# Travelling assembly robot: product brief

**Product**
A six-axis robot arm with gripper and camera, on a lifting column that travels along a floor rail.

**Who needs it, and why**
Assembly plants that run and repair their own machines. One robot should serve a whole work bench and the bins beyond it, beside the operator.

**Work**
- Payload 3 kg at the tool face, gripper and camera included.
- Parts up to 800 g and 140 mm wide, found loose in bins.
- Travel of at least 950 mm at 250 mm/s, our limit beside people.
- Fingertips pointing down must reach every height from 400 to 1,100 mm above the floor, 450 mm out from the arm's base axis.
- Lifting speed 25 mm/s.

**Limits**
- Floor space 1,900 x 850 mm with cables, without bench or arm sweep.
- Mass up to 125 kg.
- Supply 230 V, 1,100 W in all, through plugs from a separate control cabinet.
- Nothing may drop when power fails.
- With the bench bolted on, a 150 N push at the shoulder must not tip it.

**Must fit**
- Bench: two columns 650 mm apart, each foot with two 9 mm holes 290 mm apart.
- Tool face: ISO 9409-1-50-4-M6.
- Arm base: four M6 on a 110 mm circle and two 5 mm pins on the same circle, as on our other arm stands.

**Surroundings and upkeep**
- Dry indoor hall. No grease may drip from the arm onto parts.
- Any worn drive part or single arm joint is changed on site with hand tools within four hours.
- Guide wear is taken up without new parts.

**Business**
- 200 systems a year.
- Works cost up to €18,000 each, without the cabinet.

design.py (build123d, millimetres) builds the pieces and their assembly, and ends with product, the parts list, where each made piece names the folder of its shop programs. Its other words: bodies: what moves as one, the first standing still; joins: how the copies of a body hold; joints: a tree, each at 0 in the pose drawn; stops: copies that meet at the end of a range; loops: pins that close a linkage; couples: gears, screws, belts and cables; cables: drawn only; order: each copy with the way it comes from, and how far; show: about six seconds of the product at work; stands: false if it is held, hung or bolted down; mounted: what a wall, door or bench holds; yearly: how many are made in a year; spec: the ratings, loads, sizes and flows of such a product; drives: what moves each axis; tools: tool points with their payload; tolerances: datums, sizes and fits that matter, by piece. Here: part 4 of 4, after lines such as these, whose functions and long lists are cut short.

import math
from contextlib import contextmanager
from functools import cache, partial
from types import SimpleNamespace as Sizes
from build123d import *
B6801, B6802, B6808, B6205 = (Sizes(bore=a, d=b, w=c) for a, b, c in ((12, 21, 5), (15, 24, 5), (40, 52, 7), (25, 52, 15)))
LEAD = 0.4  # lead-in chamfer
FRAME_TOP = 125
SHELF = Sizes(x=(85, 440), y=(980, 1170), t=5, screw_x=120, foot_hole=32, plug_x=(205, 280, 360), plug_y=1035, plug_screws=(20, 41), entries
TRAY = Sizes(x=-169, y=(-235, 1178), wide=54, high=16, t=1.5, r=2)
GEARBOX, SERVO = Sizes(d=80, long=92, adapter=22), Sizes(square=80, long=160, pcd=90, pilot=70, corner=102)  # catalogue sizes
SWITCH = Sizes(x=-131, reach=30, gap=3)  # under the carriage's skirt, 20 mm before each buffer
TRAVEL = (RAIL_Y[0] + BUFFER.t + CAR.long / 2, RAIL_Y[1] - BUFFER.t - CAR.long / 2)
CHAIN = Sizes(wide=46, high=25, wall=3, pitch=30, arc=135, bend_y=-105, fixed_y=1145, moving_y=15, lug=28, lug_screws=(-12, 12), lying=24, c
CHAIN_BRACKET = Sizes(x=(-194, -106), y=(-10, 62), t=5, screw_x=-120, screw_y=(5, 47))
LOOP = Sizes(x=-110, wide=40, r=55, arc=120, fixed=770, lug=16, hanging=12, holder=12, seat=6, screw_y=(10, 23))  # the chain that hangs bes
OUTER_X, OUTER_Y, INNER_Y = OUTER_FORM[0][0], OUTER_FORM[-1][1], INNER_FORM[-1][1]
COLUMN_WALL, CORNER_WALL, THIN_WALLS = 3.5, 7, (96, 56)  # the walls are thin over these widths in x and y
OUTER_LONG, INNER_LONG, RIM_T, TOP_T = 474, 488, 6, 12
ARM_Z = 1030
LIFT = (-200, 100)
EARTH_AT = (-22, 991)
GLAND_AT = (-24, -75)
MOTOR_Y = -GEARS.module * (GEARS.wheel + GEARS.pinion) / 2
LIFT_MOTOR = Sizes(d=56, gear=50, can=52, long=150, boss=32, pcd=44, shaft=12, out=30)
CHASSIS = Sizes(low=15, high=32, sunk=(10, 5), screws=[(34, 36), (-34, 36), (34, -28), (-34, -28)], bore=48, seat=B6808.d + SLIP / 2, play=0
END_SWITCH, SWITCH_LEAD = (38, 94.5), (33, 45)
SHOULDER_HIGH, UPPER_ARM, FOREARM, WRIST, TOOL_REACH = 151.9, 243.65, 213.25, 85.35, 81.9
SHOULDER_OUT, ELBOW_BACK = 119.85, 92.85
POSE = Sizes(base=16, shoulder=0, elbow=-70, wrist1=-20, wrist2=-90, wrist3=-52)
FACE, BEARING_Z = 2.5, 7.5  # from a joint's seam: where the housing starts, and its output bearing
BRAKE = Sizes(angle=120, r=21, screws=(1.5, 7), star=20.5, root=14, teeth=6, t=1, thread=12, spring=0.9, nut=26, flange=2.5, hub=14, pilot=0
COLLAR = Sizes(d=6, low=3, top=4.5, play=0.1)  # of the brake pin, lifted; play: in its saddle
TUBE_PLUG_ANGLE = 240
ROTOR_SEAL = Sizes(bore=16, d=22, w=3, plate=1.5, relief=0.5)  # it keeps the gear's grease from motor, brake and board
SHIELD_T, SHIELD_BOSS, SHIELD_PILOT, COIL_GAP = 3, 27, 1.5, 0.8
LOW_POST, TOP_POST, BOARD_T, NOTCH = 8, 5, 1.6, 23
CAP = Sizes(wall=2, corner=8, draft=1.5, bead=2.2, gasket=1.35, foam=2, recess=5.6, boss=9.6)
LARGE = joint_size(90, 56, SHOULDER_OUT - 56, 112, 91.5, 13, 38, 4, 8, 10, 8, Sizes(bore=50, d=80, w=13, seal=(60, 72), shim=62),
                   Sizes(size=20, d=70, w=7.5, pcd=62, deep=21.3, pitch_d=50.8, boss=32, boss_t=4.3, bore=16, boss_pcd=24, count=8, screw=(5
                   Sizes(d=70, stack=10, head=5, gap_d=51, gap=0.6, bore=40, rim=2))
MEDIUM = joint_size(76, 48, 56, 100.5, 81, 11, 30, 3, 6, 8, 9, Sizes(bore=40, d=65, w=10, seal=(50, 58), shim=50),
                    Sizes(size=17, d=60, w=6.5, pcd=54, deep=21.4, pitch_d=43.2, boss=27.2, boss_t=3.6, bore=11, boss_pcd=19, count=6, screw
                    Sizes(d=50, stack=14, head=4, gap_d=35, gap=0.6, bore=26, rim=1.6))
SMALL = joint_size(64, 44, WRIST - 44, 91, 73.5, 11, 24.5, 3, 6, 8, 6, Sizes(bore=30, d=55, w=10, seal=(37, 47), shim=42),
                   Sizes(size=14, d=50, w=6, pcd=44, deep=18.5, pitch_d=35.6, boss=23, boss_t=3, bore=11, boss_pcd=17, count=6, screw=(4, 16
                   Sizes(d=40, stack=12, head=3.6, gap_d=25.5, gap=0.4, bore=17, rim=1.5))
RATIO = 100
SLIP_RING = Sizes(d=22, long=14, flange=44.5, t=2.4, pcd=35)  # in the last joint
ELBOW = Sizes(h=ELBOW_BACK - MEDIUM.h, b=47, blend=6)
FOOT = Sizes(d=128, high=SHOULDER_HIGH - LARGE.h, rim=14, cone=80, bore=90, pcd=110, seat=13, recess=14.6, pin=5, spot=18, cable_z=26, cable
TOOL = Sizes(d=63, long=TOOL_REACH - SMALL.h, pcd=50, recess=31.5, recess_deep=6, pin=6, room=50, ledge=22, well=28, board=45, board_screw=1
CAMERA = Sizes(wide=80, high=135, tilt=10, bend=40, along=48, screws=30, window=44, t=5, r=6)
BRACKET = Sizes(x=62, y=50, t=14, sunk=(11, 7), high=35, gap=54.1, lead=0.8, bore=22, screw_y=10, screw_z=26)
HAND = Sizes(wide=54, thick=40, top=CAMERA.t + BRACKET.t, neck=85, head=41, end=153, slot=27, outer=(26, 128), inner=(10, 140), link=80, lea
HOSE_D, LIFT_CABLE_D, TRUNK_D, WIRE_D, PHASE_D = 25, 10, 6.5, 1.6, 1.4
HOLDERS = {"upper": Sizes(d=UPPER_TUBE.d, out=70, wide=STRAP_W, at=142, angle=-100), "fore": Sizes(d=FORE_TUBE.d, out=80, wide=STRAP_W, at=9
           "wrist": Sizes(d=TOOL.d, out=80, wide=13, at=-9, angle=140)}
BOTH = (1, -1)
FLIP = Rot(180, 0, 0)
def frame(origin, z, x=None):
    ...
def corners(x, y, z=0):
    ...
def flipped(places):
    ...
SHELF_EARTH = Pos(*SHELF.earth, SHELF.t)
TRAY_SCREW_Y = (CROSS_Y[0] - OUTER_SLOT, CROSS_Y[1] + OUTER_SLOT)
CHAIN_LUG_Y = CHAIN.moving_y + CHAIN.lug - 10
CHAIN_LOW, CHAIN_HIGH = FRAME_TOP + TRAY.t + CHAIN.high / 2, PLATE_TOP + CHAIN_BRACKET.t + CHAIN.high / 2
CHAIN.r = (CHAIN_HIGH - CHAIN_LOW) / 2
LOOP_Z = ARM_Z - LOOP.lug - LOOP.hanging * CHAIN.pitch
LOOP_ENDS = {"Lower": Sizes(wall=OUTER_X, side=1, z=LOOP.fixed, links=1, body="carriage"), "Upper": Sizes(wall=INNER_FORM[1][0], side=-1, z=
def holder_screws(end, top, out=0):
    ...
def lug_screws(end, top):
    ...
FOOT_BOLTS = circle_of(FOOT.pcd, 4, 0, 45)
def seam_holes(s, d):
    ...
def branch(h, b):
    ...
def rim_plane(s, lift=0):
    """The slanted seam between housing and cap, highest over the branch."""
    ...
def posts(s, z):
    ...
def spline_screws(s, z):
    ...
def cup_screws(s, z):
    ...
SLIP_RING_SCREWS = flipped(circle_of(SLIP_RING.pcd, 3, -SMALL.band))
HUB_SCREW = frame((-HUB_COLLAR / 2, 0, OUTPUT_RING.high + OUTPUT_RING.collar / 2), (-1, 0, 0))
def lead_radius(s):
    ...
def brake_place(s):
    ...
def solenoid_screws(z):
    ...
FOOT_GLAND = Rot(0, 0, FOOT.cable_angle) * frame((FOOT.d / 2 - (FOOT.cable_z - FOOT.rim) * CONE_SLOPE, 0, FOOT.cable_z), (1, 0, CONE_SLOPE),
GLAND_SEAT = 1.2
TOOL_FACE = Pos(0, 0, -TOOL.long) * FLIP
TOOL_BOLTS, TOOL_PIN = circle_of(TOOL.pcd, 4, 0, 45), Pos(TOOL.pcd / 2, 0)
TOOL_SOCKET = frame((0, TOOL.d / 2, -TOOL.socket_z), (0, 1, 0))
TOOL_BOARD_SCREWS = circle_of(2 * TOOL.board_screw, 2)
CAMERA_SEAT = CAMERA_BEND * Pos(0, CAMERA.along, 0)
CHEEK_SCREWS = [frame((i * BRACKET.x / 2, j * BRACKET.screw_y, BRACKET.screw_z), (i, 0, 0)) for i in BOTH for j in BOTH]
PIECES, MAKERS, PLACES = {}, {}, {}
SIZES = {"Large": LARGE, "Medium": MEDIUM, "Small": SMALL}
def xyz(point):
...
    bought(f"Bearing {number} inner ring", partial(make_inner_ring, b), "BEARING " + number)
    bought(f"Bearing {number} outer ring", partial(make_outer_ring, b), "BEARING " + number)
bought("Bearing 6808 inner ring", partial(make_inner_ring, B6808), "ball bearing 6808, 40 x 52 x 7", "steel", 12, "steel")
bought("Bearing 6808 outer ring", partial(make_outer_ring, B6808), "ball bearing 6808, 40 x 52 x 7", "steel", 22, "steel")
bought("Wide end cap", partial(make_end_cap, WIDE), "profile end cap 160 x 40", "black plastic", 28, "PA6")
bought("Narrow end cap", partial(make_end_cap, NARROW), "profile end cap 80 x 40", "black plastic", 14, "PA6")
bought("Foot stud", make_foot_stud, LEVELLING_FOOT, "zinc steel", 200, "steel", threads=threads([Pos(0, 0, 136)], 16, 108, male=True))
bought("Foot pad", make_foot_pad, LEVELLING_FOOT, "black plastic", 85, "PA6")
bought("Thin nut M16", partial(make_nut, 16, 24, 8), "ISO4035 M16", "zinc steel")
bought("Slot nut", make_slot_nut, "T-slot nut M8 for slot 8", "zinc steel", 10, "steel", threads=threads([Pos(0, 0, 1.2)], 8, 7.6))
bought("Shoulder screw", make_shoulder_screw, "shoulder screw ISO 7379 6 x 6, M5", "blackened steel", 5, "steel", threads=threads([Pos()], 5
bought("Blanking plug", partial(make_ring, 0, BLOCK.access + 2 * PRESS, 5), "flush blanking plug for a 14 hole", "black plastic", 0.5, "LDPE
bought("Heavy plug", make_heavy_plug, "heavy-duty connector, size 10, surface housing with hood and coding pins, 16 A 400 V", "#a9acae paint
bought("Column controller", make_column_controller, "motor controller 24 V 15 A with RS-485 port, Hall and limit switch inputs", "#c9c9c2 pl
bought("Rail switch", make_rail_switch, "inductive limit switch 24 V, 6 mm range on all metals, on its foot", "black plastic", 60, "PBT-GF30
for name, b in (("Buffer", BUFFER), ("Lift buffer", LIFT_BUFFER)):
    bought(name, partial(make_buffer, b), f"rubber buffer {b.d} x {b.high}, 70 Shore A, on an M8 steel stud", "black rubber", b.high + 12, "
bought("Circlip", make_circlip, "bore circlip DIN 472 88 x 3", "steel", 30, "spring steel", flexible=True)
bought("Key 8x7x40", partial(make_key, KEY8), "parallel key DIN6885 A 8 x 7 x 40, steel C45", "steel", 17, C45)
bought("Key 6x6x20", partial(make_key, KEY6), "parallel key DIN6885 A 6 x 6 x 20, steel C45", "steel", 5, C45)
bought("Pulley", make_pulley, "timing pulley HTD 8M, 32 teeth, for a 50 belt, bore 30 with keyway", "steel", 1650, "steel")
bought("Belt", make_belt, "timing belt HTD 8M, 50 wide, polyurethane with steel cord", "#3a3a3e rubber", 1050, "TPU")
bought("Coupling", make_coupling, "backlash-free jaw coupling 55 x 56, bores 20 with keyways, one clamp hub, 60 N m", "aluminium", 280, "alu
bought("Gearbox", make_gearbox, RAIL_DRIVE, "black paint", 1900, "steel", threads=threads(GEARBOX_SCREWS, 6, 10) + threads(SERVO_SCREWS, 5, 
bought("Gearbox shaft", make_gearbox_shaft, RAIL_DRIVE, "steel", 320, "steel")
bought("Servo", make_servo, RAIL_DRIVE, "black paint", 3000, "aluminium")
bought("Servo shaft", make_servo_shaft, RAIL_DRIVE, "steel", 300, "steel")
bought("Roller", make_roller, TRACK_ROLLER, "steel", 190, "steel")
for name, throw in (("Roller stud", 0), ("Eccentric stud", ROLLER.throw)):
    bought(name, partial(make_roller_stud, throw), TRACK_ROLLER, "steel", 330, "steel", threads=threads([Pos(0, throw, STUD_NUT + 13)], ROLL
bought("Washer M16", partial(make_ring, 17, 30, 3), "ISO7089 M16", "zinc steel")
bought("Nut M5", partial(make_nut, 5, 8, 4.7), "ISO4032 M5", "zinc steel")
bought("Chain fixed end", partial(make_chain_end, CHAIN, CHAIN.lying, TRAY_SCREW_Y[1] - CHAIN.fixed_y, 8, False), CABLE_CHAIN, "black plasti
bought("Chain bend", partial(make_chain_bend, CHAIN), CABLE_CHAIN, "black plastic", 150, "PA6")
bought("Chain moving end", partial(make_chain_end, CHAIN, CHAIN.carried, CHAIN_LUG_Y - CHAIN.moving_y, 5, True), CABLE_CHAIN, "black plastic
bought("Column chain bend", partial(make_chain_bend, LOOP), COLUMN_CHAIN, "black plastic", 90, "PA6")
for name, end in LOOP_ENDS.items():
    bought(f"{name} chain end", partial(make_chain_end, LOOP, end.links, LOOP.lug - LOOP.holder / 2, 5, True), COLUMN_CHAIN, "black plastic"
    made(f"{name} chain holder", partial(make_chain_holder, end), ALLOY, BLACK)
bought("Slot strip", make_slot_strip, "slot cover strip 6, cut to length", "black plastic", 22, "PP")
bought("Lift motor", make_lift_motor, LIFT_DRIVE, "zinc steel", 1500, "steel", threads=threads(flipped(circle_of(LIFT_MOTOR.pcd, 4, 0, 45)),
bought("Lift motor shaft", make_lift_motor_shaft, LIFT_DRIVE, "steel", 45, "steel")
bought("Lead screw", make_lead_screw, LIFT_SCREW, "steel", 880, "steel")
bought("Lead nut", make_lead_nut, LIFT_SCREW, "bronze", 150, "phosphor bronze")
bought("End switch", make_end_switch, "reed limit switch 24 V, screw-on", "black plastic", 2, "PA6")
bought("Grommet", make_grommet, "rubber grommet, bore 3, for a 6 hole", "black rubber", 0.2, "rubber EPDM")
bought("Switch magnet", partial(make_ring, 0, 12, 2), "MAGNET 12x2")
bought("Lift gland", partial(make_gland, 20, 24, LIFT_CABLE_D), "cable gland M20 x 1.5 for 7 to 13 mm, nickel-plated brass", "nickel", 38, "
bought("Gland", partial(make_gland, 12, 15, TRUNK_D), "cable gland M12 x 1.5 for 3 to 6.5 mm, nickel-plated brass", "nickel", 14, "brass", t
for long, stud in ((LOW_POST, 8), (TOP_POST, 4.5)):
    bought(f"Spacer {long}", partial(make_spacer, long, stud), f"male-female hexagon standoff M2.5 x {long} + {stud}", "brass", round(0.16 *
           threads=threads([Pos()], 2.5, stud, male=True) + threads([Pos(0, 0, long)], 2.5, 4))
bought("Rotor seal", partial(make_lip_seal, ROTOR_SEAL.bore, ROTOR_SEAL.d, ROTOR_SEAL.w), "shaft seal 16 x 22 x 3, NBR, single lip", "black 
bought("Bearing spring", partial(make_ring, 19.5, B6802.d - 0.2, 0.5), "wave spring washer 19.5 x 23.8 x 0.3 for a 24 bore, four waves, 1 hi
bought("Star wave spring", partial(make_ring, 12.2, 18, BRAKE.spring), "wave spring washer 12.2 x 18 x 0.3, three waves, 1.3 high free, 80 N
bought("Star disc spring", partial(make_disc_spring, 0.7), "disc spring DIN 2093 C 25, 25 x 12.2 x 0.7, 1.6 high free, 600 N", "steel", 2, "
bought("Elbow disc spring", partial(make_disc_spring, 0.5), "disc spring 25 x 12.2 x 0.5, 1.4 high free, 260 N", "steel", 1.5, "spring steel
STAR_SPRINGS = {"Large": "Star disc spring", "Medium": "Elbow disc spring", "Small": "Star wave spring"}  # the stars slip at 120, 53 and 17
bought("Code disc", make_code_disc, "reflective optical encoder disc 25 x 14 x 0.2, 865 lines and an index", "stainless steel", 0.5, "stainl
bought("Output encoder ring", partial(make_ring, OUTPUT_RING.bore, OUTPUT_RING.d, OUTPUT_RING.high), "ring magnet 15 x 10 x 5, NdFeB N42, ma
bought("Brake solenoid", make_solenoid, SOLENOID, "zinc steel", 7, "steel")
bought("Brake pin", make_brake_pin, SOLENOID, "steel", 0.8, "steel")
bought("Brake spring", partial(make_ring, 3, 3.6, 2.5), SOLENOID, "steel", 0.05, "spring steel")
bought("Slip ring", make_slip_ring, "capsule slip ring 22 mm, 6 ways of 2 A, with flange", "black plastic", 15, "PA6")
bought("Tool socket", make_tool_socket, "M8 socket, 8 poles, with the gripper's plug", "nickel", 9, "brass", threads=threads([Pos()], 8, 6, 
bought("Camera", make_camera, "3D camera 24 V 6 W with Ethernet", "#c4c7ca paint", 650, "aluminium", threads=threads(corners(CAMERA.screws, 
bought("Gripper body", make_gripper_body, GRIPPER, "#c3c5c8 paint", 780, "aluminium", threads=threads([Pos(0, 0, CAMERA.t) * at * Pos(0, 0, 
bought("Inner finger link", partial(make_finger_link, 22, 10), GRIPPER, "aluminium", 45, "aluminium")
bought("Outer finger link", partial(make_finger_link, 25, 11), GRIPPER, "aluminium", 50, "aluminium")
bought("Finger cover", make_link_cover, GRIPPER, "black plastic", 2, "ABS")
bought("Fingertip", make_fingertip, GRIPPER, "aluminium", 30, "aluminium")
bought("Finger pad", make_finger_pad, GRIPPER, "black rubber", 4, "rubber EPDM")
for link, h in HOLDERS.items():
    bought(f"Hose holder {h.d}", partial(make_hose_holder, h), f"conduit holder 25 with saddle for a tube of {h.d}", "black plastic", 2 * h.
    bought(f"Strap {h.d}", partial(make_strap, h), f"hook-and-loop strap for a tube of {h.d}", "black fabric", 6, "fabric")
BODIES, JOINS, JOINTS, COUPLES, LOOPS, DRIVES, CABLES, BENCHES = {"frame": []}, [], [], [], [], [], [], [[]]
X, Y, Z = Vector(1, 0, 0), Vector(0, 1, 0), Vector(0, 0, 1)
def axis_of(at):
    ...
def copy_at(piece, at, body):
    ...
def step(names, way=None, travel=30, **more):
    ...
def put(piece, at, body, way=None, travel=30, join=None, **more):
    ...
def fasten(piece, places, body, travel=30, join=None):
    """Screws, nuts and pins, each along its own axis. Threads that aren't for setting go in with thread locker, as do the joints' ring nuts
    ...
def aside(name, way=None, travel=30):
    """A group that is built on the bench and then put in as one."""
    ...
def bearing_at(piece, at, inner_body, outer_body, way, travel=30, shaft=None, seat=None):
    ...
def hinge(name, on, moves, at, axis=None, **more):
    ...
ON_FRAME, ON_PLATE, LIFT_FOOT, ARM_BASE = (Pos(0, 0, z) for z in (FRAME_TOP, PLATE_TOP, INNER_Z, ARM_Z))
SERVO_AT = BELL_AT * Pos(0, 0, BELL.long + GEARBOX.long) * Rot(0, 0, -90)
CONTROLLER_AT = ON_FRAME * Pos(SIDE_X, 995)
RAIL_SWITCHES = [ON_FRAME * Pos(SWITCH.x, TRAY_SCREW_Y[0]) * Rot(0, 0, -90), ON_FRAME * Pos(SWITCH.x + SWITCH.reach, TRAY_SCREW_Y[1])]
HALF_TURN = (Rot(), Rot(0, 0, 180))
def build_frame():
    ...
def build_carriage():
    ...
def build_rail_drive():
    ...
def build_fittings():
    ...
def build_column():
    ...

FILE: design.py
def build_chains():
    put("Chain bracket", ON_PLATE, "carriage", Z)
    fasten(button_screw(6, 12), [ON_PLATE * Pos(CHAIN_BRACKET.screw_x, y, CHAIN_BRACKET.t) for y in CHAIN_BRACKET.screw_y], "carriage")
    step([copy_at(f"Chain {part}", frame((TRAY.x, y, z), X, Y), body) for part, y, z, body in
          (("fixed end", CHAIN.fixed_y, CHAIN_LOW, "frame"), ("bend", CHAIN.bend_y, CHAIN_LOW + CHAIN.r, "carriage"), ("moving end", CHAIN.moving_y, CHAIN_HIGH, "carriage"))], Z)
    fasten(cap_screw(8, 16), [ON_FRAME * Pos(TRAY.x, TRAY_SCREW_Y[1], TRAY.t + CHAIN.wall)], "frame")
    fasten(button_screw(5, 8), [ON_PLATE * Pos(TRAY.x + x, CHAIN_LUG_Y, CHAIN_BRACKET.t + CHAIN.wall) for x in CHAIN.lug_screws], "carriage")
    for name, end in LOOP_ENDS.items():
        put(f"{name} chain holder", Pos(0, 0, end.z), end.body, -X)
        fasten(cap_screw(4, 12), holder_screws(end, end.z, LOOP.seat), end.body, 70)
    step([copy_at(f"{name} chain end", frame((LOOP.x, end.side * LOOP.r, end.z - LOOP.lug), -end.side * X, Z), end.body) for name, end in LOOP_ENDS.items()]
         + [copy_at("Column chain bend", frame((LOOP.x, 0, LOOP_Z), X, Z), "column")], -X, 50)
    for end in LOOP_ENDS.values():
        fasten(button_screw(5, 12), [at * Pos(0, 0, CHAIN.wall) for at in lug_screws(end, end.z)], end.body)


# The links' frames: z along the link. The shoulder and the second wrist turn on z, the others on y.
SHOULDER_AT = ARM_BASE * Pos(0, 0, SHOULDER_HIGH) * Rot(0, 0, POSE.base)
UPPER_AT = SHOULDER_AT * Pos(0, -SHOULDER_OUT, 0) * Rot(0, POSE.shoulder, 0)
FORE_AT = UPPER_AT * Pos(0, ELBOW_BACK, UPPER_ARM) * Rot(0, POSE.elbow, 0)
WRIST1_AT = FORE_AT * Pos(0, -WRIST, FOREARM) * Rot(0, POSE.wrist1, 0)
WRIST2_AT = WRIST1_AT * Pos(0, 0, WRIST) * Rot(0, 0, POSE.wrist2)
ELBOW_AT = FORE_AT * frame((0, -ELBOW.h, 0), Y, Z)


def arm_joint(name, size, at, body, output, outward, limits, rated, peak, speed):
    """The housing is part of body, the output flange of output; outward: the flange faces the hand."""
    s = SIZES[size]
    return Sizes(name=name, size=size, s=s, at=at, branch=at * branch(s.h, s.b), body=body, output=output, outward=outward, limits=limits, drive=dict(rated=rated, peak=peak, speed=speed))


# The controller's limits, from the pose as drawn. The bare arm turns 360 degrees either way, and its last joint without end. The hose allows one turn,
# the elbow's links meet beyond 160 degrees from straight, and the camera meets the second wrist 7 degrees beyond the last joint's limits.
# Inside these limits the controller also stops the arm 100 mm before its links, camera or column meet. Only the camera may come nearer to the wrist, at a creep, and it stops at a touch.
HOSE_TURN, ELBOW_TURN, CAMERA_TURN = (-180, 180), (-160 - POSE.elbow, 160 - POSE.elbow), (-155, 80)
J1 = arm_joint("base", "Large", SHOULDER_AT * frame((0, 0, -LARGE.h), Z, -Y), "shoulder", "column", False, HOSE_TURN, 52, 56, 180)
J2 = arm_joint("shoulder", "Large", UPPER_AT * frame((0, LARGE.h, 0), -Y, Z), "upper arm", "shoulder", False, HOSE_TURN, 52, 56, 180)
J3 = arm_joint("elbow", "Medium", UPPER_AT * frame((0, MEDIUM.h, UPPER_ARM), -Y, -Z), "upper arm", "forearm", True, ELBOW_TURN, 28, 28, 180)
J4 = arm_joint("wrist1", "Small", FORE_AT * frame((0, -SMALL.h, FOREARM), Y, -Z), "forearm", "first wrist", True, HOSE_TURN, 10, 12, 360)
J5 = arm_joint("wrist2", "Small", WRIST1_AT * frame((0, 0, SMALL.h), -Z, Y), "first wrist", "second wrist", True, HOSE_TURN, 10, 12, 360)
J6 = arm_joint("wrist3", "Small", WRIST2_AT * frame((0, -SMALL.h, 0), Y, -Z), "second wrist", "hand", True, CAMERA_TURN, 10, 12, 360)
ARM = (J1, J2, J3, J4, J5, J6)
for j, socket in zip(ARM, (ARM_BASE * Pos(0, 0, FOOT.high), J1.branch, ELBOW_AT * FLIP, J5.branch, J6.branch, J6.at * Rot(0, 0, POSE.wrist3))):
    j.socket = socket
FORE_SOCKET = ELBOW_AT * branch(ELBOW.h, ELBOW.b)
HAND_AT = J6.socket * TOOL_FACE
HOLDER_AT = {link: at * Pos(0, 0, h.at) * Rot(0, 0, h.angle) for (link, h), at in zip(HOLDERS.items(), (UPPER_AT, FORE_AT, HAND_AT))}

def build_joint(j):
    s, size, rotor, up = j.s, j.size, j.name + " rotor", axis_of(j.at)

    def fit(piece, z, body, way, join=None):
        return put(piece if piece in PIECES else f"{size} {piece}", (j.socket if body == j.output else j.at) * Pos(0, 0, z), body, way, s.top, join)

    housing = fit("housing", 0, j.body, None)
    stator = fit("stator", s.stack, j.body, up, (housing, "glue"))
    with aside(j.name + " cartridge", -up, s.top):  # the two splines are meshed in sight, and the wave generator goes in last
        ring = fit("cup ring", 0, j.output, None)
        fit("wire tube", s.sleeve, j.output, up, (ring, "glue"))
        cup = fit("flexspline", s.cup, j.output, -up)
        fit("circular spline", s.spline, j.body, up)
        with aside(rotor, up, s.top):
            shaft = fit("rotor shaft", 0, rotor, None)
            magnets = fit("magnet ring", s.magnet, rotor, up, (shaft, "glue"))
            bearing_at("Bearing 6802", j.at * Pos(0, 0, s.rear), rotor, j.body, up, shaft=shaft)
            with aside(j.name + " seal plate", -up):
                plate = fit("seal plate", 0, j.body, None)
                put("Rotor seal", j.at * Pos(0, 0, s.spline_top + ROTOR_SEAL.relief + ROTOR_SEAL.w) * FLIP, j.body, -up, join=(plate, "press"))
            cam = fit("wave generator", s.spline, rotor, -up, (shaft, "press"))
            bearing_at("Bearing 6801", j.at * Pos(0, 0, s.nose), rotor, j.output, -up, shaft=shaft)
    fasten(cap_screw(3, 14), flipped([j.at * at for at in spline_screws(s, s.spline)]), j.body, 60)
    fit("Bearing spring", s.rear + B6802.w, j.body, up)
    fit("end shield", 0, j.body, up)
    fasten(f"Spacer {LOW_POST}", [j.at * at for at in posts(s, s.shield + SHIELD_T)], j.body)
    fit("clamp disc", 0, j.output, -up)
    fit("shim", s.bearing_top, j.output, -up)
    bearing_at(f"{size} output bearing", j.at * Pos(0, 0, BEARING_Z), j.output, j.body, -up)
    nut = fit("ring nut", 0, j.body, -up)
    fit("lip seal", FACE + LEAD, j.body, -up, (nut, "press"))
    with aside(j.name + " flange", -up):
        fit("output flange", 0, j.output, None)
        fit("slide ring", 1.5, j.output, up)
    fasten(cap_screw(*s.gear.screw), flipped([j.socket * at for at in cup_screws(s, s.floor)]), j.output, 45)  # class 12.9: they hold 150, 90 and 48 N m by friction
    star = j.name + " brake star"  # it slips on the rotor at over twice what weight and payload drive back
    hinge(star, rotor, star, j.at * Pos(0, 0, s.star), holds_by=[fit("Brake star", s.star, star, up), fit(STAR_SPRINGS[size], s.star + BRAKE.t, rotor, up)])
    nut = fit("Brake nut", s.nut, rotor, up)
    fit("Code disc", s.nut + BRAKE.flange, rotor, up, (nut, "glue"))
    at = j.at * Pos(0, 0, s.hub)
    with aside(j.name + " magnet", up):
        hub = put("Magnet hub", at, j.output)
        put("Output encoder ring", at, j.output, -up, join=(hub, "glue"))
    fasten(set_screw(2, 3), [at * HUB_SCREW], j.output, s.d / 2)
    brake = j.at * brake_place(s)
    step([copy_at("Brake solenoid", brake, j.body), copy_at("Brake pin", brake, j.body), copy_at("Brake spring", brake * Pos(0, 0, COLLAR.top), j.body)], up)
    fasten(cap_screw(2, 4), [brake * at for at in solenoid_screws(1)], j.body)
    fit("drive board", s.board, j.body, up)
    fasten(f"Spacer {TOP_POST}", [j.at * at for at in posts(s, s.board_top)], j.body)
    if s.plate:
        fit("Board plate", s.board_top + TOP_POST, j.body, up)
        fasten(f"Spacer {TOP_POST}", [j.at * at for at in posts(s, s.cap_seat - TOP_POST)], j.body)
    axis = up if j in (J1, J4, J6) else -up
    hinge(j.name, *((j.body, j.output) if j.outward else (j.output, j.body)), j.at * Pos(0, 0, BEARING_Z + s.bearing.w / 2), axis, range=list(j.limits))
    hinge(rotor, j.body, rotor, j.at * Pos(0, 0, s.shield), axis)
    COUPLES.append({"follows": rotor, "drive": j.name, "ratio": -RATIO if j.outward else RATIO, "between": [cam, cup], "unit": True})
    DRIVES.append({"joint": j.name, "by": [stator, magnets], **j.drive, "brake": True})


def close_cap(j):
    s, up = j.s, axis_of(j.at)
    put(f"{j.size} gasket", j.at * rim_plane(s).location, j.body, up, 40)
    put(f"{j.size} cap", j.at, j.body, up, 40)
    fasten(button_screw(2.5, 5), [j.at * at for at in posts(s, s.cap_seat + CAP.wall)], j.body)


def close_seam(size, at, body):
    s = SIZES[size]
    fasten(small_head_screw(s, 2 * s.screw + 2), [at * hole for hole in seam_holes(s, s.seat_d - 0.4)], body, 12)
    put(f"{size} band", at * Pos(0, 0, -s.band), body, in_place="opened")


def build_arm():
    def mate(j):
        with aside(j.name + " joint", axis_of(j.at) if not j.outward else -axis_of(j.branch), 15):
            build_joint(j)

    put("Arm foot", ARM_BASE, "column", Z)
    fasten(cap_screw(6, 25), [ARM_BASE * at * Pos(0, 0, FOOT.seat) for at in FOOT_BOLTS], "column")
    fasten("Gland", [ARM_BASE * FOOT_GLAND * Pos(0, 0, -GLAND_SEAT)], "column", 12)
    for j in (J1, J2):
        mate(j)
        close_seam(j.size, j.socket, j.output)
    put("Upper arm tube", J2.branch, J2.body, axis_of(J2.branch))
    close_seam(J2.size, J2.branch, J2.body)
    mate(J3)
    close_seam(J3.size, J3.branch, J3.body)
    put("Elbow", ELBOW_AT, J3.output, axis_of(ELBOW_AT))
    close_seam(J3.size, J3.socket, J3.output)
    put("Forearm tube", FORE_SOCKET, J4.body, axis_of(FORE_SOCKET))
    close_seam(J4.size, FORE_SOCKET, J4.body)
    for j in (J4, J5, J6):
        mate(j)
        close_seam(j.size, j.branch, j.body)
    put("Slip ring", J6.socket, "hand", axis_of(HAND_AT))  # its inner half, which the wires hold back, is drawn in one with its case
    fasten(cap_screw(3, 8), [J6.socket * at * Pos(0, 0, SLIP_RING.t) for at in SLIP_RING_SCREWS], "hand")
    with aside("tool flange", axis_of(HAND_AT)):
        put("Tool flange", J6.socket, "hand")
        board = J6.socket * Pos(0, 0, -TOOL.ledge)
        put("Tool board", board, "hand", axis_of(board))
        fasten(button_screw(2.5, 5), [board * at * Pos(0, 0, BOARD_T) for at in TOOL_BOARD_SCREWS], "hand")
        fasten("Tool socket", [J6.socket * TOOL_SOCKET], "hand")
    close_seam(J6.size, J6.socket, "hand")
    for j in ARM:  # each lead is drawn in as its seam closes, and plugged before the caps go on
        close_cap(j)


def build_hand():
    body, out, bracket, camera = "hand", axis_of(HAND_AT), HAND_AT * Pos(0, 0, CAMERA.t), HAND_AT * CAMERA_SEAT
    with aside("camera bracket", out):  # the pin stays with the hand, and goes into the tool face's H7 hole
        plate = put("Camera bracket", HAND_AT, body)
        fasten(dowel(TOOL.pin, 14), [HAND_AT * TOOL_PIN * Pos(0, 0, -6)], body, join=(plate, "press"))
    put("Gripper bracket", bracket, body, out)
    fasten(cap_screw(6, 20), [bracket * at * Pos(0, 0, BRACKET.t - BRACKET.sunk[1]) for at in TOOL_BOLTS], body, 50)
    put("Camera", camera, body, -axis_of(camera))
    fasten(cap_screw(4, 12), [camera * at for at in corners(CAMERA.screws, CAMERA.screws, CAMERA.t)], body)
    gripper = [copy_at("Gripper body", HAND_AT, body)]
    for side, turn, name in zip(("near", "far"), HALF_TURN, ("grip", "far inner link")):
        at = HAND_AT * turn
        inner, outer = (at * Pos(x, 0, z) * Rot(0, HAND.lean, 0) for x, z in (HAND.inner, HAND.outer))
        links, pin = [f"{side} {part}" for part in ("inner link", "outer link", "fingertip")], Plane(at).y_dir
        gripper += [copy_at("Inner finger link", inner, links[0]), copy_at("Outer finger link", outer, links[1]), copy_at("Finger cover", outer, links[1]),
                    copy_at("Fingertip", at, links[2]), copy_at("Finger pad", at, links[2])]
        hinge(name, body, links[0], inner, pin, range=list(HAND.swing))
        hinge(links[1], body, links[1], outer, pin)
        hinge(links[2], links[0], links[2], inner * Pos(0, 0, HAND.link), pin)
        LOOPS.append({"between": links[1:], "at": xyz(outer * Pos(0, 0, HAND.link)), "axis": xyz(pin)})
    step(gripper, out)
    fasten(button_screw(5, 16), [bracket * at for at in CHEEK_SCREWS], body, 20)
    COUPLES.append({"follows": "far inner link", "drive": "grip", "ratio": 1, "between": ["Inner finger link-2", "Inner finger link-1"], "unit": True})
    DRIVES.append({"joint": "grip", "by": ["Gripper body-1", "Inner finger link-1"], "rated": 19, "peak": 19, "speed": 50})
    for (link, at), on, strapped in zip(HOLDER_AT.items(), HOSE_BODIES, ("Upper arm tube-1", "Forearm tube-1", "Tool flange-1")):
        holder = put(f"Hose holder {HOLDERS[link].d}", at, on, Plane(at).x_dir, 10)
        JOINS.append([put(f"Strap {HOLDERS[link].d}", at, on, join=(strapped, "tie"), in_place="tied"), holder, "tie"])  # it closes with hook and loop


HOSE_BODIES = (J2.body, J4.body, J6.output)
for build in (build_frame, build_carriage, build_rail_drive, build_fittings, build_column, build_chains, build_arm, build_hand):
    build()


# ---------------------------------------------------------------- Cables
def station(body, at, way):
    return [body, xyz(at), xyz(Vector(way).normalized())]


def leaving(body, at):
    return station(body, at, axis_of(at))


def entering(body, at):
    return station(body, at, -axis_of(at))


def backward(stations):
    return [station(body, at, -Vector(way)) for body, at, way in stations[::-1]]


def bent(body, r, *points, at=Pos()):
    """Straight runs from point to point, with bends of radius r."""
    points = [(at * Pos(*p)).position for p in points]
    ways = [(b - a).normalized() for a, b in zip(points, points[1:])]
    stations = [(points[0], ways[0])]
    for corner, a, b in zip(points[1:], ways, ways[1:]):
        cut = r * math.tan(math.radians(a.get_angle(b)) / 2)
        middle = corner + (b - a).normalized() * (math.hypot(r, cut) - r)
        stations += [(corner - a * cut, a), (middle, a + b), (corner + b * cut, b)]
    stations.append((points[-1], ways[-1]))
    return [station(body, p, way) for k, (p, way) in enumerate(stations) if k == 0 or (p - stations[k - 1][0]).length > 0.3]


def draped(*stations):
    """A free run: a (body, point) takes the direction from its neighbours."""
    points = [Vector(s[1]) for s in stations]
    return [s if len(s) == 3 else station(*s, (points[k] - points[k - 1]).normalized() + (points[k + 1] - points[k]).normalized()) for k, s in enumerate(stations)]


def cable(d, colour, through):
    CABLES.append({"d": d, "finish": colour + " rubber", "through": through})


PLUG_HIGH, WIRE_R = 1.3, 5.2  # wires leave the boards' plugs at this height, and bend at this radius
ARM_WIRES = ((-1.8, "red"), (0, "black"), (1.8, "white"))  # 48 V, 0 V and the bus pair
EARTH = "#b5c832"
BRAKE_PLUG, TOOL_PLUGS = (-2, 8), (9, 14)
PLUG_Y = 7.3  # the motor's socket stands so far to one side of the notch's middle, the window's to the other
TUBE_PLUGS = (-0.9, 7.7)  # where a lead passes the wire tube, power and bus have a small plug each, which go through its bore one after the other


def pocket_radius(s):
    return (s.motor.d + s.d - 1.6) / 4


def plug_mouths(s):
    """From the axis to the plugs for the wire tube, and to those for window and motor."""
    return s.post - 7, pocket_radius(s) - WIRE_R


def through_tube(j, lane):
    """From the joint's board over the top of the wire tube and out at its seam."""
    s, turn = j.s, TUBE_PLUG_ANGLE - 180
    mouth, z, arch = -plug_mouths(s)[0], s.board_top + PLUG_HIGH, s.board_top + 8.6
    plug = TUBE_PLUGS[1] if lane > 0 else lane
    over = bent(j.body, WIRE_R, (mouth, plug, z), (mouth + 3.2, plug, z), (-8.2, lane, arch), (0, lane, arch), (0, lane, s.board), at=j.at * Rot(0, 0, turn))
    return over + [entering(j.body, j.at * Rot(0, 0, angle) * Pos(0, lane, z)) for angle, z in ((turn / 2, s.stack), (0, s.bearing_top), (0, s.sleeve - 1))]


def through_window(j, lane):
    """From the joint's board down past the motor and out through the window into the branch."""
    s = j.s
    r, top, z = pocket_radius(s), s.board_top + PLUG_HIGH, max(s.spline_top + 4, s.h + 2)
    return bent(j.body, WIRE_R, (r - WIRE_R, lane - PLUG_Y, top), (r, lane - PLUG_Y, top), (r, lane - PLUG_Y, s.shield + 5), (r, lane, s.shield - 8), (r, lane, z), (r + WIRE_R, lane, z), at=j.at)


def wire_arm():
    for lane, colour in ARM_WIRES:
        inlet = ARM_BASE * FOOT_GLAND * Pos(lane, 0, -GLAND_SEAT - 8)
        cable(WIRE_D, colour, through_tube(J1, lane) + [entering("column", J1.at * Pos(0, lane, -35)), leaving("column", inlet)])
        for a, way_out, b, way_in in ((J1, through_window, J2, through_tube), (J2, through_window, J3, through_window), (J3, through_tube, J4, through_window),
                                      (J4, through_tube, J5, through_window), (J5, through_tube, J6, through_window)):
            out = way_out(a, lane)
            cable(WIRE_D, colour, out + min((backward(way_in(b, i * lane)) for i in BOTH), key=lambda run: math.dist(run[0][1], out[-1][1])))
        cable(WIRE_D, colour, through_tube(J6, lane))  # to the slip ring
        z = BOARD_T + PLUG_HIGH - TOOL.ledge
        cable(WIRE_D, colour, bent("hand", WIRE_R, (lane, 0, -SMALL.band - SLIP_RING.t), (lane, 0, z), (lane, -TOOL_PLUGS[0], z), at=J6.socket))
        cable(1.2, colour, [station("hand", J6.socket * Pos(lane, *p), Plane(J6.socket).y_dir) for p in ((TOOL_PLUGS[1], z), (TOOL.d / 2 - 6, -TOOL.socket_z))])  # three of eight
    for j in ARM:
        s = j.s
        r, z = pocket_radius(s), s.board_top + PLUG_HIGH
        for lane, colour in ((-2, "blue"), (0, "green"), (2, "yellow")):
            y = PLUG_Y - 1 + lane
            cable(PHASE_D, colour, bent(j.body, WIRE_R, (lead_radius(s), lane + 2, s.shield - COIL_GAP), (r, y, s.shield + 6), (r, y, z), (r - WIRE_R, y, z), at=j.at))
        for i, colour in zip(BOTH, ("red", "black")):
            cable(0.9, colour, bent(j.body, 3, *[(BRAKE_PLUG[0] + i, y, LOW_POST + BOARD_T + PLUG_HIGH) for y in (4.5, BRAKE_PLUG[1])], at=j.at * brake_place(s)))


def from_shelf(plug, entry, aside_by, d, shift=0):
    """Out of the upper or lower entry of a plug's hood and down to the floor."""
    high = SHELF.entries[entry]
    x, y, z = SHELF.plug_x[plug] + shift, SHELF.plug_y - 39, FRAME_TOP + SHELF.t + high
    return [(x, y, z), (x, y - 42 - high / 8, z), (x + aside_by, y - 42 - high / 8, d / 2)]


def chain_bend(x, n):
    return [station("carriage", (x, CHAIN.bend_y - (CHAIN.r + n) * math.sin(a), CHAIN_LOW + CHAIN.r - (CHAIN.r + n) * math.cos(a)), (0, -math.cos(a), math.sin(a))) for a in (math.pi * k / 4 for k in range(5))]


def loop_bend(x, n):
    return [station("column", (x, (LOOP.r + n) * math.cos(a), LOOP_Z - (LOOP.r + n) * math.sin(a)), (0, -math.sin(a), -math.cos(a))) for a in (math.pi * k / 6 for k in range(7))]


def up_the_column(lanes, n):
    """Through the rail's chain and the column's: lanes lie across them, n toward the outside of their bends."""
    x, lane, top = TRAY.x + lanes[0], LOOP.x + lanes[1], LOOP.fixed + 45
    run = [station("frame", (x, CHAIN.fixed_y - CHAIN.lying * CHAIN.pitch, CHAIN_LOW - n), -Y)] + chain_bend(x, n)
    run += bent("carriage", 32, (x, CHAIN.moving_y - CHAIN.carried * CHAIN.pitch, CHAIN_HIGH + n), (x, 130 - n, CHAIN_HIGH + n), (lane, 130 - n, 480), (lane, 130 - n, top - n), (lane, LOOP.r + n, top - n),
                (lane, LOOP.r + n, LOOP.fixed))
    return run + loop_bend(lane, n) + [station("column", (lane, -LOOP.r - n, ARM_Z), Z)]


def to_the_chain(points, lanes, n, y):
    x, z = TRAY.x + lanes[0], CHAIN_LOW - n
    return bent("frame", 32, *points, (points[-1][0], y, points[-1][2]), *[(x, y, points[-1][2])] * (points[-1][2] < 10), (x, y, z), (x, CHAIN.fixed_y, z)) + up_the_column(lanes, n)


def hose_way():
    upper, fore, wrist = (HOLDER_AT[link] * Pos(h.out, 0) for link, h in HOLDERS.items())
    return draped(station("column", (LOOP.x + 6, -LOOP.r, ARM_Z + 1), Z), ("column", (-105, -40, 1102)), ("column", (-108, 25, 1158)), ("column", (0, 92, 1128)), ("shoulder", (78, 52, 1082)),
                  ("shoulder", (119, -20, 1053)), ("shoulder", (124, -90, 1049)), ("shoulder", (110, -160, 1087)), ("upper arm", (90, -200, 1153)), ("upper arm", (62, -203, 1238)),
                  *[leaving("upper arm", upper * Pos(0, 0, z)) for z in (-12, 12)], ("upper arm", (54, -190, 1395)), ("upper arm", (88, -193, 1449)), ("upper arm", (128, -170, 1497)),
                  ("upper arm", (133, -100, 1526)), ("forearm", (55, -30, 1528)), *[leaving("forearm", fore * Pos(0, 0, z)) for z in (-12, 12)],
                  ("forearm", (-140, -68, 1578)), ("forearm", (-197, -92, 1613)), ("first wrist", (-262, -112, 1626)), ("second wrist", (-335, -145, 1590)), ("second wrist", (-338, -182, 1505)),
                  *[leaving("hand", wrist * Pos(0, 0, z)) for z in (-12, 12)])


def wire_machine():
    for d, colour, entry, socket in ((11, "#f0641e", 0, 85), (7, "black", 1, 135)):  # servo: power and brake, encoder
        x, y, z = (SERVO_AT * Pos(0, SERVO.square / 2 + 12, socket)).position
        cable(d, colour, bent("frame", 40, *from_shelf(0, entry, 108 - 14 * entry, d), (x, y + 45, d / 2), (x, y + 45, z), (x, y, z)))
    for switch, end in zip(RAIL_SWITCHES, (-1, 1)):  # limit switches, tied along the tray
        (x, y, z), up, floor = (switch * Pos(-SWITCH.reach, 0, 8)).position, 985 + 12 * end, from_shelf(2, 1, 0, 4, 3 * end)
        cable(4, "black", bent("frame", 15, *floor, (floor[-1][0], 1190 + 5 * end, 2), (-5 * end, 1190 + 5 * end, 2), (-5 * end, up, 2), (x, up, 2), (x, up, z), (x, y - 10 * end, z)))
    x, y, z = (ON_FRAME * SHELF_EARTH * Pos(0, -4.6, 2)).position
    cable(3, EARTH, bent("frame", 12, *from_shelf(0, 1, 0, 3, 7)[:2], (SHELF.plug_x[1], y - 50, 60), (x, y - 50, 60), (x, y - 50, z), (x, y, z)))
    x, y, z = (CONTROLLER_AT * Pos(-15, 0, 32)).position
    cable(8, "#b9bcc0", bent("frame", 28, *from_shelf(1, 1, 60, 8), (340, 1170, 4), (x - 70, 1170, 4), (x - 70, y + 160, z), (x - 12, y + 160, z), (x - 12, y + 95, z)))
    gland, motor = Pos(*GLAND_AT, ARM_Z), LIFT_FOOT * Pos(0, MOTOR_Y, CHASSIS.high + LIFT_MOTOR.long)
    cable(LIFT_CABLE_D, "black", draped(*to_the_chain([(x, y + 95, z)], (-14, -11.5), 0, 1290), ("column", (-116, -63, 1078)), ("column", (-74, -80, 1110)), ("column", (-34, -79, 1090)),
                                        entering("column", gland * Pos(0, 0, 28)), entering("column", gland * Pos(0, 0, -TOP_T)), ("column", (-18, -66, 975)), entering("column", motor)))
    cable(2.5, EARTH, draped(station("column", gland * Pos(2, -6, -15), -Z), station("column", (EARTH_AT[0], COLUMN_WALL + 2.4 - INNER_Y, EARTH_AT[1] + 4.6), -Z)))
    for i in BOTH:  # end switches
        x, (y, z), top = i * SWITCH_LEAD[0], (END_SWITCH[1] + 1, SWITCH_LEAD[1]), CHASSIS.high + LIFT_MOTOR.long
        cable(2.5, "grey", bent("column", 8, (x, y, 6), (x, y, z), (x, 60, z), (x, 60, top + 20), (x, MOTOR_Y, top + 20), (10 * i, MOTOR_Y, top + 20), (10 * i, MOTOR_Y, top), at=LIFT_FOOT))
    inlet = ARM_BASE * FOOT_GLAND * Pos(0, 0, -GLAND_SEAT)
    cable(TRUNK_D, "#d9d4c4", draped(*to_the_chain(from_shelf(1, 0, 88, TRUNK_D), (-5, -2.8), 0, 1310), ("column", (-128, -60, 1075)), ("column", (-140, -42, 1098)), ("column", (-122, -30, 1080)),
                                     entering("column", inlet * Pos(0, 0, 20)), entering("column", inlet * Pos(0, 0, -8))))
    hose = hose_way()
    cable(HOSE_D, "black", hose)  # its corrugation is drawn smooth
    for n, colour in ((4, "#6fae4a"), (-4, "black")):  # camera: Ethernet and 24 V
        inside = [station(body, Vector(at) + Vector(way).cross(Vector(-0.5, -0.8, -0.2)).normalized() * n, way) for body, at, way in hose[1:]]
        loop = [("hand", (x, y - n, z)) for x, y, z in ((-305, -215, 1378), (-252, -245, 1363), (-193, -255, 1391), (-170, -255, 1458), (-194, -255, 1528), (-255, -252, 1578), (-292, -258, 1574))]
        cable(TRUNK_D, colour, draped(*to_the_chain(from_shelf(2, 0, 45, TRUNK_D, n), (11, 6), n, 1330 + 2 * n), *inside, *loop, entering("hand", HAND_AT * CAMERA_SEAT * Pos(1.5 * n - 15, 0, -CAMERA.high) * FLIP)))
    cable(4.5, "black", draped(leaving("hand", J6.socket * TOOL_SOCKET * Pos(0, 0, 22)), ("hand", (-175, -130, 1438)), ("hand", (-125, -175, 1415)), ("hand", (-112, -225, 1368)), ("hand", (-150, -235, 1345)),
                               entering("hand", HAND_AT * frame((HAND.wide / 2 + 8, -6, 72), X))))
    for side in BOTH:  # the links of both chains that roll off their fixed ends
        x = TRAY.x + 11 * side
        cable(CHAIN.high - 1, "black", [station("frame", (x, CHAIN.fixed_y - CHAIN.lying * CHAIN.pitch, CHAIN_LOW), -Y), *chain_bend(x, 0)[:2]])
        x = LOOP.x + 8.5 * side
        cable(17, "black", [station("carriage", (x, LOOP.r, LOOP.fixed - LOOP.lug - CHAIN.pitch), -Z), *loop_bend(x, 0)[1:3]])


wire_arm()
wire_machine()


def copies(piece):
    part = MAKERS[piece]()
    return [at * part for at in PLACES[piece]]


if __name__ == "__main__":
    assembly = Compound(children=[
        *copies("Base beam"),  # Base beam
        *copies("Cross member"),  # Cross member
        *copies("Side beam"),  # Side beam
        *copies("Foot sleeve"),  # Foot sleeve
        *copies("Bench plate"),  # Bench plate
        *copies("Rail"),  # Rail
        *copies("Rail clamp"),  # Rail clamp
        *copies("Guide rod"),  # Guide rod
        *copies("Plug shelf"),  # Plug shelf
        *copies("Chain tray"),  # Chain tray
        *copies("End block"),  # End block
        *copies("Buffer holder"),  # Buffer holder
        *copies("Bearing carrier"),  # Bearing carrier
        *copies("Idler shaft"),  # Idler shaft
        *copies("Drive shaft"),  # Drive shaft
        *copies("Coupling housing"),  # Coupling housing
        *copies("Carriage"),  # Carriage
        *copies("Carriage end"),  # Carriage end
        *copies("Side cover"),  # Side cover
        *copies("Belt clamp"),  # Belt clamp
        *copies("Tension clamp"),  # Tension clamp
        *copies("Belt block"),  # Belt block
        *copies("Foot plate"),  # Foot plate
        *copies("Chain bracket"),  # Chain bracket
        *copies("Outer tube"),  # Outer tube
        *copies("Inner tube"),  # Inner tube
        *copies("Column rim"),  # Column rim
        *copies("Slide pad"),  # Slide pad
        *copies("Pad wedge"),  # Pad wedge
        *copies("Top plate"),  # Top plate
        *copies("Lower chassis"),  # Lower chassis
        *copies("Upper chassis"),  # Upper chassis
        *copies("Nut gear"),  # Nut gear
        *copies("Pinion"),  # Pinion
        *copies("Screw foot"),  # Screw foot
        *copies("Arm foot"),  # Arm foot
        *copies("Upper arm tube"),  # Upper arm tube
        *copies("Forearm tube"),  # Forearm tube
        *copies("Elbow"),  # Elbow
        *copies("Tool flange"),  # Tool flange
        *copies("Tool board"),  # Tool board
        *copies("Brake star"),  # Brake star
        *copies("Magnet hub"),  # Magnet hub
        *copies("Brake nut"),  # Brake nut
        *copies("Board plate"),  # Board plate
        *copies("Camera bracket"),  # Camera bracket
        *copies("Gripper bracket"),  # Gripper bracket
        *copies("Large housing"),  # Large housing
        *copies("Large ring nut"),  # Large ring nut
        *copies("Large output flange"),  # Large output flange
        *copies("Large clamp disc"),  # Large clamp disc
        *copies("Large cup ring"),  # Large cup ring
        *copies("Large wire tube"),  # Large wire tube
        *copies("Large seal plate"),  # Large seal plate
        *copies("Large rotor shaft"),  # Large rotor shaft
        *copies("Large end shield"),  # Large end shield
        *copies("Large drive board"),  # Large drive board
        *copies("Large cap"),  # Large cap
        *copies("Large gasket"),  # Large gasket
        *copies("Large band"),  # Large band
        *copies("Large stator"),  # Large stator
        *copies("Large magnet ring"),  # Large magnet ring
        *copies("Large circular spline"),  # Large circular spline
        *copies("Large flexspline"),  # Large flexspline
        *copies("Large wave generator"),  # Large wave generator
        *copies("Large output bearing outer ring"),  # Large output bearing outer ring
        *copies("Large output bearing inner ring"),  # Large output bearing inner ring
        *copies("Large lip seal"),  # Large lip seal
        *copies("Large slide ring"),  # Large slide ring
        *copies("Large shim"),  # Large shim
        *copies("Medium housing"),  # Medium housing
        *copies("Medium ring nut"),  # Medium ring nut
        *copies("Medium output flange"),  # Medium output flange
        *copies("Medium clamp disc"),  # Medium clamp disc
        *copies("Medium cup ring"),  # Medium cup ring
        *copies("Medium wire tube"),  # Medium wire tube
        *copies("Medium seal plate"),  # Medium seal plate

        *copies("Medium rotor shaft"),  # Medium rotor shaft
        *copies("Medium end shield"),  # Medium end shield
        *copies("Medium drive board"),  # Medium drive board
        *copies("Medium cap"),  # Medium cap
        *copies("Medium gasket"),  # Medium gasket
        *copies("Medium band"),  # Medium band
        *copies("Medium stator"),  # Medium stator
        *copies("Medium magnet ring"),  # Medium magnet ring
        *copies("Medium circular spline"),  # Medium circular spline
        *copies("Medium flexspline"),  # Medium flexspline
        *copies("Medium wave generator"),  # Medium wave generator
        *copies("Medium output bearing outer ring"),  # Medium output bearing outer ring
        *copies("Medium output bearing inner ring"),  # Medium output bearing inner ring
        *copies("Medium lip seal"),  # Medium lip seal
        *copies("Medium slide ring"),  # Medium slide ring
        *copies("Medium shim"),  # Medium shim
        *copies("Small housing"),  # Small housing
        *copies("Small ring nut"),  # Small ring nut
        *copies("Small output flange"),  # Small output flange
        *copies("Small clamp disc"),  # Small clamp disc
        *copies("Small cup ring"),  # Small cup ring
        *copies("Small wire tube"),  # Small wire tube
        *copies("Small seal plate"),  # Small seal plate
        *copies("Small rotor shaft"),  # Small rotor shaft
        *copies("Small end shield"),  # Small end shield
        *copies("Small drive board"),  # Small drive board
        *copies("Small cap"),  # Small cap
        *copies("Small gasket"),  # Small gasket
        *copies("Small band"),  # Small band
        *copies("Small stator"),  # Small stator
        *copies("Small magnet ring"),  # Small magnet ring
        *copies("Small circular spline"),  # Small circular spline
        *copies("Small flexspline"),  # Small flexspline
        *copies("Small wave generator"),  # Small wave generator
        *copies("Small output bearing outer ring"),  # Small output bearing outer ring
        *copies("Small output bearing inner ring"),  # Small output bearing inner ring
        *copies("Small lip seal"),  # Small lip seal
        *copies("Small slide ring"),  # Small slide ring
        *copies("Small shim"),  # Small shim
        *copies("Bearing 6801 inner ring"),  # Bearing 6801 inner ring
        *copies("Bearing 6801 outer ring"),  # Bearing 6801 outer ring
        *copies("Bearing 6802 inner ring"),  # Bearing 6802 inner ring
        *copies("Bearing 6802 outer ring"),  # Bearing 6802 outer ring
        *copies("Bearing 6205 inner ring"),  # Bearing 6205 inner ring
        *copies("Bearing 6205 outer ring"),  # Bearing 6205 outer ring
        *copies("Bearing 6808 inner ring"),  # Bearing 6808 inner ring
        *copies("Bearing 6808 outer ring"),  # Bearing 6808 outer ring
        *copies("Wide end cap"),  # Wide end cap
        *copies("Narrow end cap"),  # Narrow end cap
        *copies("Foot stud"),  # Foot stud
        *copies("Foot pad"),  # Foot pad
        *copies("Thin nut M16"),  # Thin nut M16
        *copies("Slot nut"),  # Slot nut
        *copies("Shoulder screw"),  # Shoulder screw
        *copies("Blanking plug"),  # Blanking plug
        *copies("Heavy plug"),  # Heavy plug
        *copies("Column controller"),  # Column controller
        *copies("Rail switch"),  # Rail switch
        *copies("Buffer"),  # Buffer
        *copies("Lift buffer"),  # Lift buffer
        *copies("Circlip"),  # Circlip
        *copies("Key 8x7x40"),  # Key 8x7x40
        *copies("Key 6x6x20"),  # Key 6x6x20
        *copies("Pulley"),  # Pulley
        *copies("Belt"),  # Belt
        *copies("Coupling"),  # Coupling
        *copies("Gearbox"),  # Gearbox
        *copies("Gearbox shaft"),  # Gearbox shaft
        *copies("Servo"),  # Servo
        *copies("Servo shaft"),  # Servo shaft
        *copies("Roller"),  # Roller
        *copies("Roller stud"),  # Roller stud
        *copies("Eccentric stud"),  # Eccentric stud
        *copies("Washer M16"),  # Washer M16
        *copies("Nut M5"),  # Nut M5
        *copies("Chain fixed end"),  # Chain fixed end
        *copies("Chain bend"),  # Chain bend
        *copies("Chain moving end"),  # Chain moving end
        *copies("Column chain bend"),  # Column chain bend
        *copies("Lower chain end"),  # Lower chain end
        *copies("Lower chain holder"),  # Lower chain holder
        *copies("Upper chain end"),  # Upper chain end
        *copies("Upper chain holder"),  # Upper chain holder
        *copies("Slot strip"),  # Slot strip
        *copies("Lift motor"),  # Lift motor
        *copies("Lift motor shaft"),  # Lift motor shaft
        *copies("Lead screw"),  # Lead screw
        *copies("Lead nut"),  # Lead nut
        *copies("End switch"),  # End switch
        *copies("Grommet"),  # Grommet
        *copies("Switch magnet"),  # Switch magnet
        *copies("Lift gland"),  # Lift gland
        *copies("Gland"),  # Gland
        *copies("Spacer 8"),  # Spacer 8
        *copies("Spacer 5"),  # Spacer 5
        *copies("Rotor seal"),  # Rotor seal
        *copies("Bearing spring"),  # Bearing spring
        *copies("Star wave spring"),  # Star wave spring
        *copies("Star disc spring"),  # Star disc spring
        *copies("Elbow disc spring"),  # Elbow disc spring
        *copies("Code disc"),  # Code disc
        *copies("Output encoder ring"),  # Output encoder ring
        *copies("Brake solenoid"),  # Brake solenoid
        *copies("Brake pin"),  # Brake pin
        *copies("Brake spring"),  # Brake spring
        *copies("Slip ring"),  # Slip ring
        *copies("Tool socket"),  # Tool socket
        *copies("Camera"),  # Camera
        *copies("Gripper body"),  # Gripper body
        *copies("Inner finger link"),  # Inner finger link
        *copies("Outer finger link"),  # Outer finger link
        *copies("Finger cover"),  # Finger cover
        *copies("Fingertip"),  # Fingertip
        *copies("Finger pad"),  # Finger pad
        *copies("Hose holder 66"),  # Hose holder 66
        *copies("Strap 66"),  # Strap 66
        *copies("Hose holder 54"),  # Hose holder 54
        *copies("Strap 54"),  # Strap 54
        *copies("Hose holder 63"),  # Hose holder 63
        *copies("Strap 63"),  # Strap 63
        *copies("Cap screw M8x50"),  # Cap screw M8x50
        *copies("Cap screw M8x20"),  # Cap screw M8x20
        *copies("Cap screw M8x100"),  # Cap screw M8x100
        *copies("Countersunk screw M8x20"),  # Countersunk screw M8x20
        *copies("Cap screw M6x20"),  # Cap screw M6x20
        *copies("Countersunk screw M6x20"),  # Countersunk screw M6x20
        *copies("Cap screw M5x110"),  # Cap screw M5x110
        *copies("Button screw M6x20"),  # Button screw M6x20
        *copies("Button screw M3x6"),  # Button screw M3x6
        *copies("Cap screw M8x30"),  # Cap screw M8x30
        *copies("Button screw M6x12"),  # Button screw M6x12
        *copies("Cap screw M6x40"),  # Cap screw M6x40
        *copies("Cap screw M5x16"),  # Cap screw M5x16
        *copies("Cap screw M6x16"),  # Cap screw M6x16
        *copies("Cap screw M6x25"),  # Cap screw M6x25
        *copies("Cap screw M8x16"),  # Cap screw M8x16
        *copies("Cap screw M5x10"),  # Cap screw M5x10
        *copies("Button screw M5x12"),  # Button screw M5x12
        *copies("Cap screw M8x12"),  # Cap screw M8x12
        *copies("Dowel 5x32"),  # Dowel 5x32
        *copies("Dowel 5x20"),  # Dowel 5x20
        *copies("Cap screw M6x45"),  # Cap screw M6x45
        *copies("Cap screw M3x12"),  # Cap screw M3x12
        *copies("Dowel 5x28"),  # Dowel 5x28
        *copies("Cap screw M6x35"),  # Cap screw M6x35
        *copies("Cap screw M4x30"),  # Cap screw M4x30
        *copies("Cap screw M4x25"),  # Cap screw M4x25
        *copies("Countersunk screw M6x25"),  # Countersunk screw M6x25
        *copies("Button screw M4x16"),  # Button screw M4x16
        *copies("Button screw M4x20"),  # Button screw M4x20
        *copies("Countersunk screw M8x25"),  # Countersunk screw M8x25
        *copies("Button screw M5x8"),  # Button screw M5x8
        *copies("Cap screw M4x12"),  # Cap screw M4x12
        *copies("Cap screw M3x14"),  # Cap screw M3x14
        *copies("Cap screw M5x18"),  # Cap screw M5x18
        *copies("Set screw M2x3"),  # Set screw M2x3
        *copies("Cap screw M2x4"),  # Cap screw M2x4
        *copies("Torx screw M4x10"),  # Torx screw M4x10
        *copies("Torx screw M3x8"),  # Torx screw M3x8
        *copies("Cap screw M4x16"),  # Cap screw M4x16
        *copies("Cap screw M3x8"),  # Cap screw M3x8
        *copies("Button screw M2.5x5"),  # Button screw M2.5x5
        *copies("Dowel 6x14"),  # Dowel 6x14
        *copies("Button screw M5x16"),  # Button screw M5x16
    ])

product = {
    "name": "Eight-axis cobot on a lifting column and floor rail",
    "yearly": 200,
    "pieces": PIECES,
    "bodies": BODIES,
    "joins": JOINS,
    "joints": JOINTS,
    "loops": LOOPS,
    "couples": COUPLES,
    "stops": [{"joint": "rail", "at": TRAVEL[0], "between": ["Carriage end-2", "Buffer-1"]}, {"joint": "rail", "at": TRAVEL[1], "between": ["Carriage end-1", "Buffer-2"]},
              {"joint": "lift", "at": LIFT[0], "between": ["Lower chassis-1", "Lift buffer-1"]}, {"joint": "lift", "at": LIFT[1], "between": ["Lead nut-1", "Dowel 5x28-1"]}],
    "stands": False,
    "mounted": ["Bench plate-1", "Bench plate-2"],  # the feet carry the weight; the bench's columns, bolted on these, keep the frame from tipping or walking. It must not run without them
    "tolerances": {f"{size} output flange": {"datums": [[s.bearing.bore / 2 + 2, 0, BEARING_Z], journal], "features": [{"at": journal, "size": "js6", "ra": 0.8}]}  # so it always slides into its bearing
                   for size, s in SIZES.items() for journal in [[s.journal / 2, 0, BEARING_Z + 3]]},
    "drives": DRIVES,
    "tools": [{"on": "Tool flange-1", "at": xyz(HAND_AT), "payload_kg": 3}],
    # Every rail comes from the control cabinet, which is left out, to the housings of the three heavy plugs. The cabinet holds a fuse for each rail and the resistors
    # that take the braking energy. Its stop button has the drives ramp down, then opens the contactors of the 230 V, the 48 V and the column's 24 V (stop category 1).
    # At every start, once the arm stands clear, the controller loads every tooth of each brake star beyond what it has to hold, and bars the arm if one gives.
    # Without power all brakes fall in, at any speed, and the lead screw holds the column. Earth comes through plug 1 to the servo and the stud on the shelf, and in the black cable to the stud in the column.
    #   230 V, 4 A, servo amplifier, limited to 1 A (6.1 N m at the coupling, 150 N): plug 1, orange cable, to the rail's servo; its 24 V 0.5 A brake is a pair in the same cable.
    #   5 V, 0.2 A, servo amplifier: plug 1, black cable, to the servo's absolute encoder.
    #   24 V, 12 A peak, column supply: plug 2, grey cable (2 x 1.5 mm2, and 4 x 0.25 for the bus pair that commands it and a logic 24 V that stays on at a stop),
    #       to the column controller (15 A); from there the black cable (3 x 1.5 mm2 for motor and earth,
    #       8 x 0.25 for signals) through both chains and the top plate to the lift motor and its Hall encoder, and on to the two end switches.
    #   48 V, 2.5 A (6 A peak), arm supply: plug 2, cream cable with the bus pair, to the gland in the arm's foot, then from drive board to drive board.
    #       Each board has the bridge for its motor (6, 4 or 3 A peak), the switch for its brake solenoid (48 V, 42 mA), and both encoder chips.
    #       Behind the slip ring (two ways a pole) the bus ends at the tool board, which gives the M8 socket a switched 24 V, 0.6 A, two outputs,
    #       two inputs and two analogue inputs; they work the gripper.
    #   24 V, 0.5 A, signal supply: plug 3, to the rail's two limit switches, and with the green Ethernet cable through the hose to the camera.
    "cables": CABLES,
    "order": BENCHES[0],
    "show": [{"move": {"lift": 60, "shoulder": 12, "elbow": 10, "wrist1": -22}, "seconds": 1},
             {"move": {"rail": 925, "base": 166, "wrist2": 25, "wrist3": 60}, "seconds": 2},
             {"move": {"lift": -190, "shoulder": -3, "elbow": 38, "wrist1": -35, "wrist2": 0}, "seconds": 1.2},
             {"move": {"grip": 45}, "seconds": 0.5},
             {"move": {"grip": 0}, "seconds": 0.5},
             {"move": {name: 0 for name in ("rail", "lift", "base", "shoulder", "elbow", "wrist1", "wrist3")}, "seconds": 2}],
    "spec": {"grams": 111000,
             "volts": 230, "watts": 1100,  # the highest of the rails, and the power of all: servo 750, column 200, arm 125, hand and camera 25
             "mates": [["Tool flange-1", f"PCD {TOOL.pcd}"], ["Arm foot-1", f"PCD {FOOT.pcd}"]]},
}
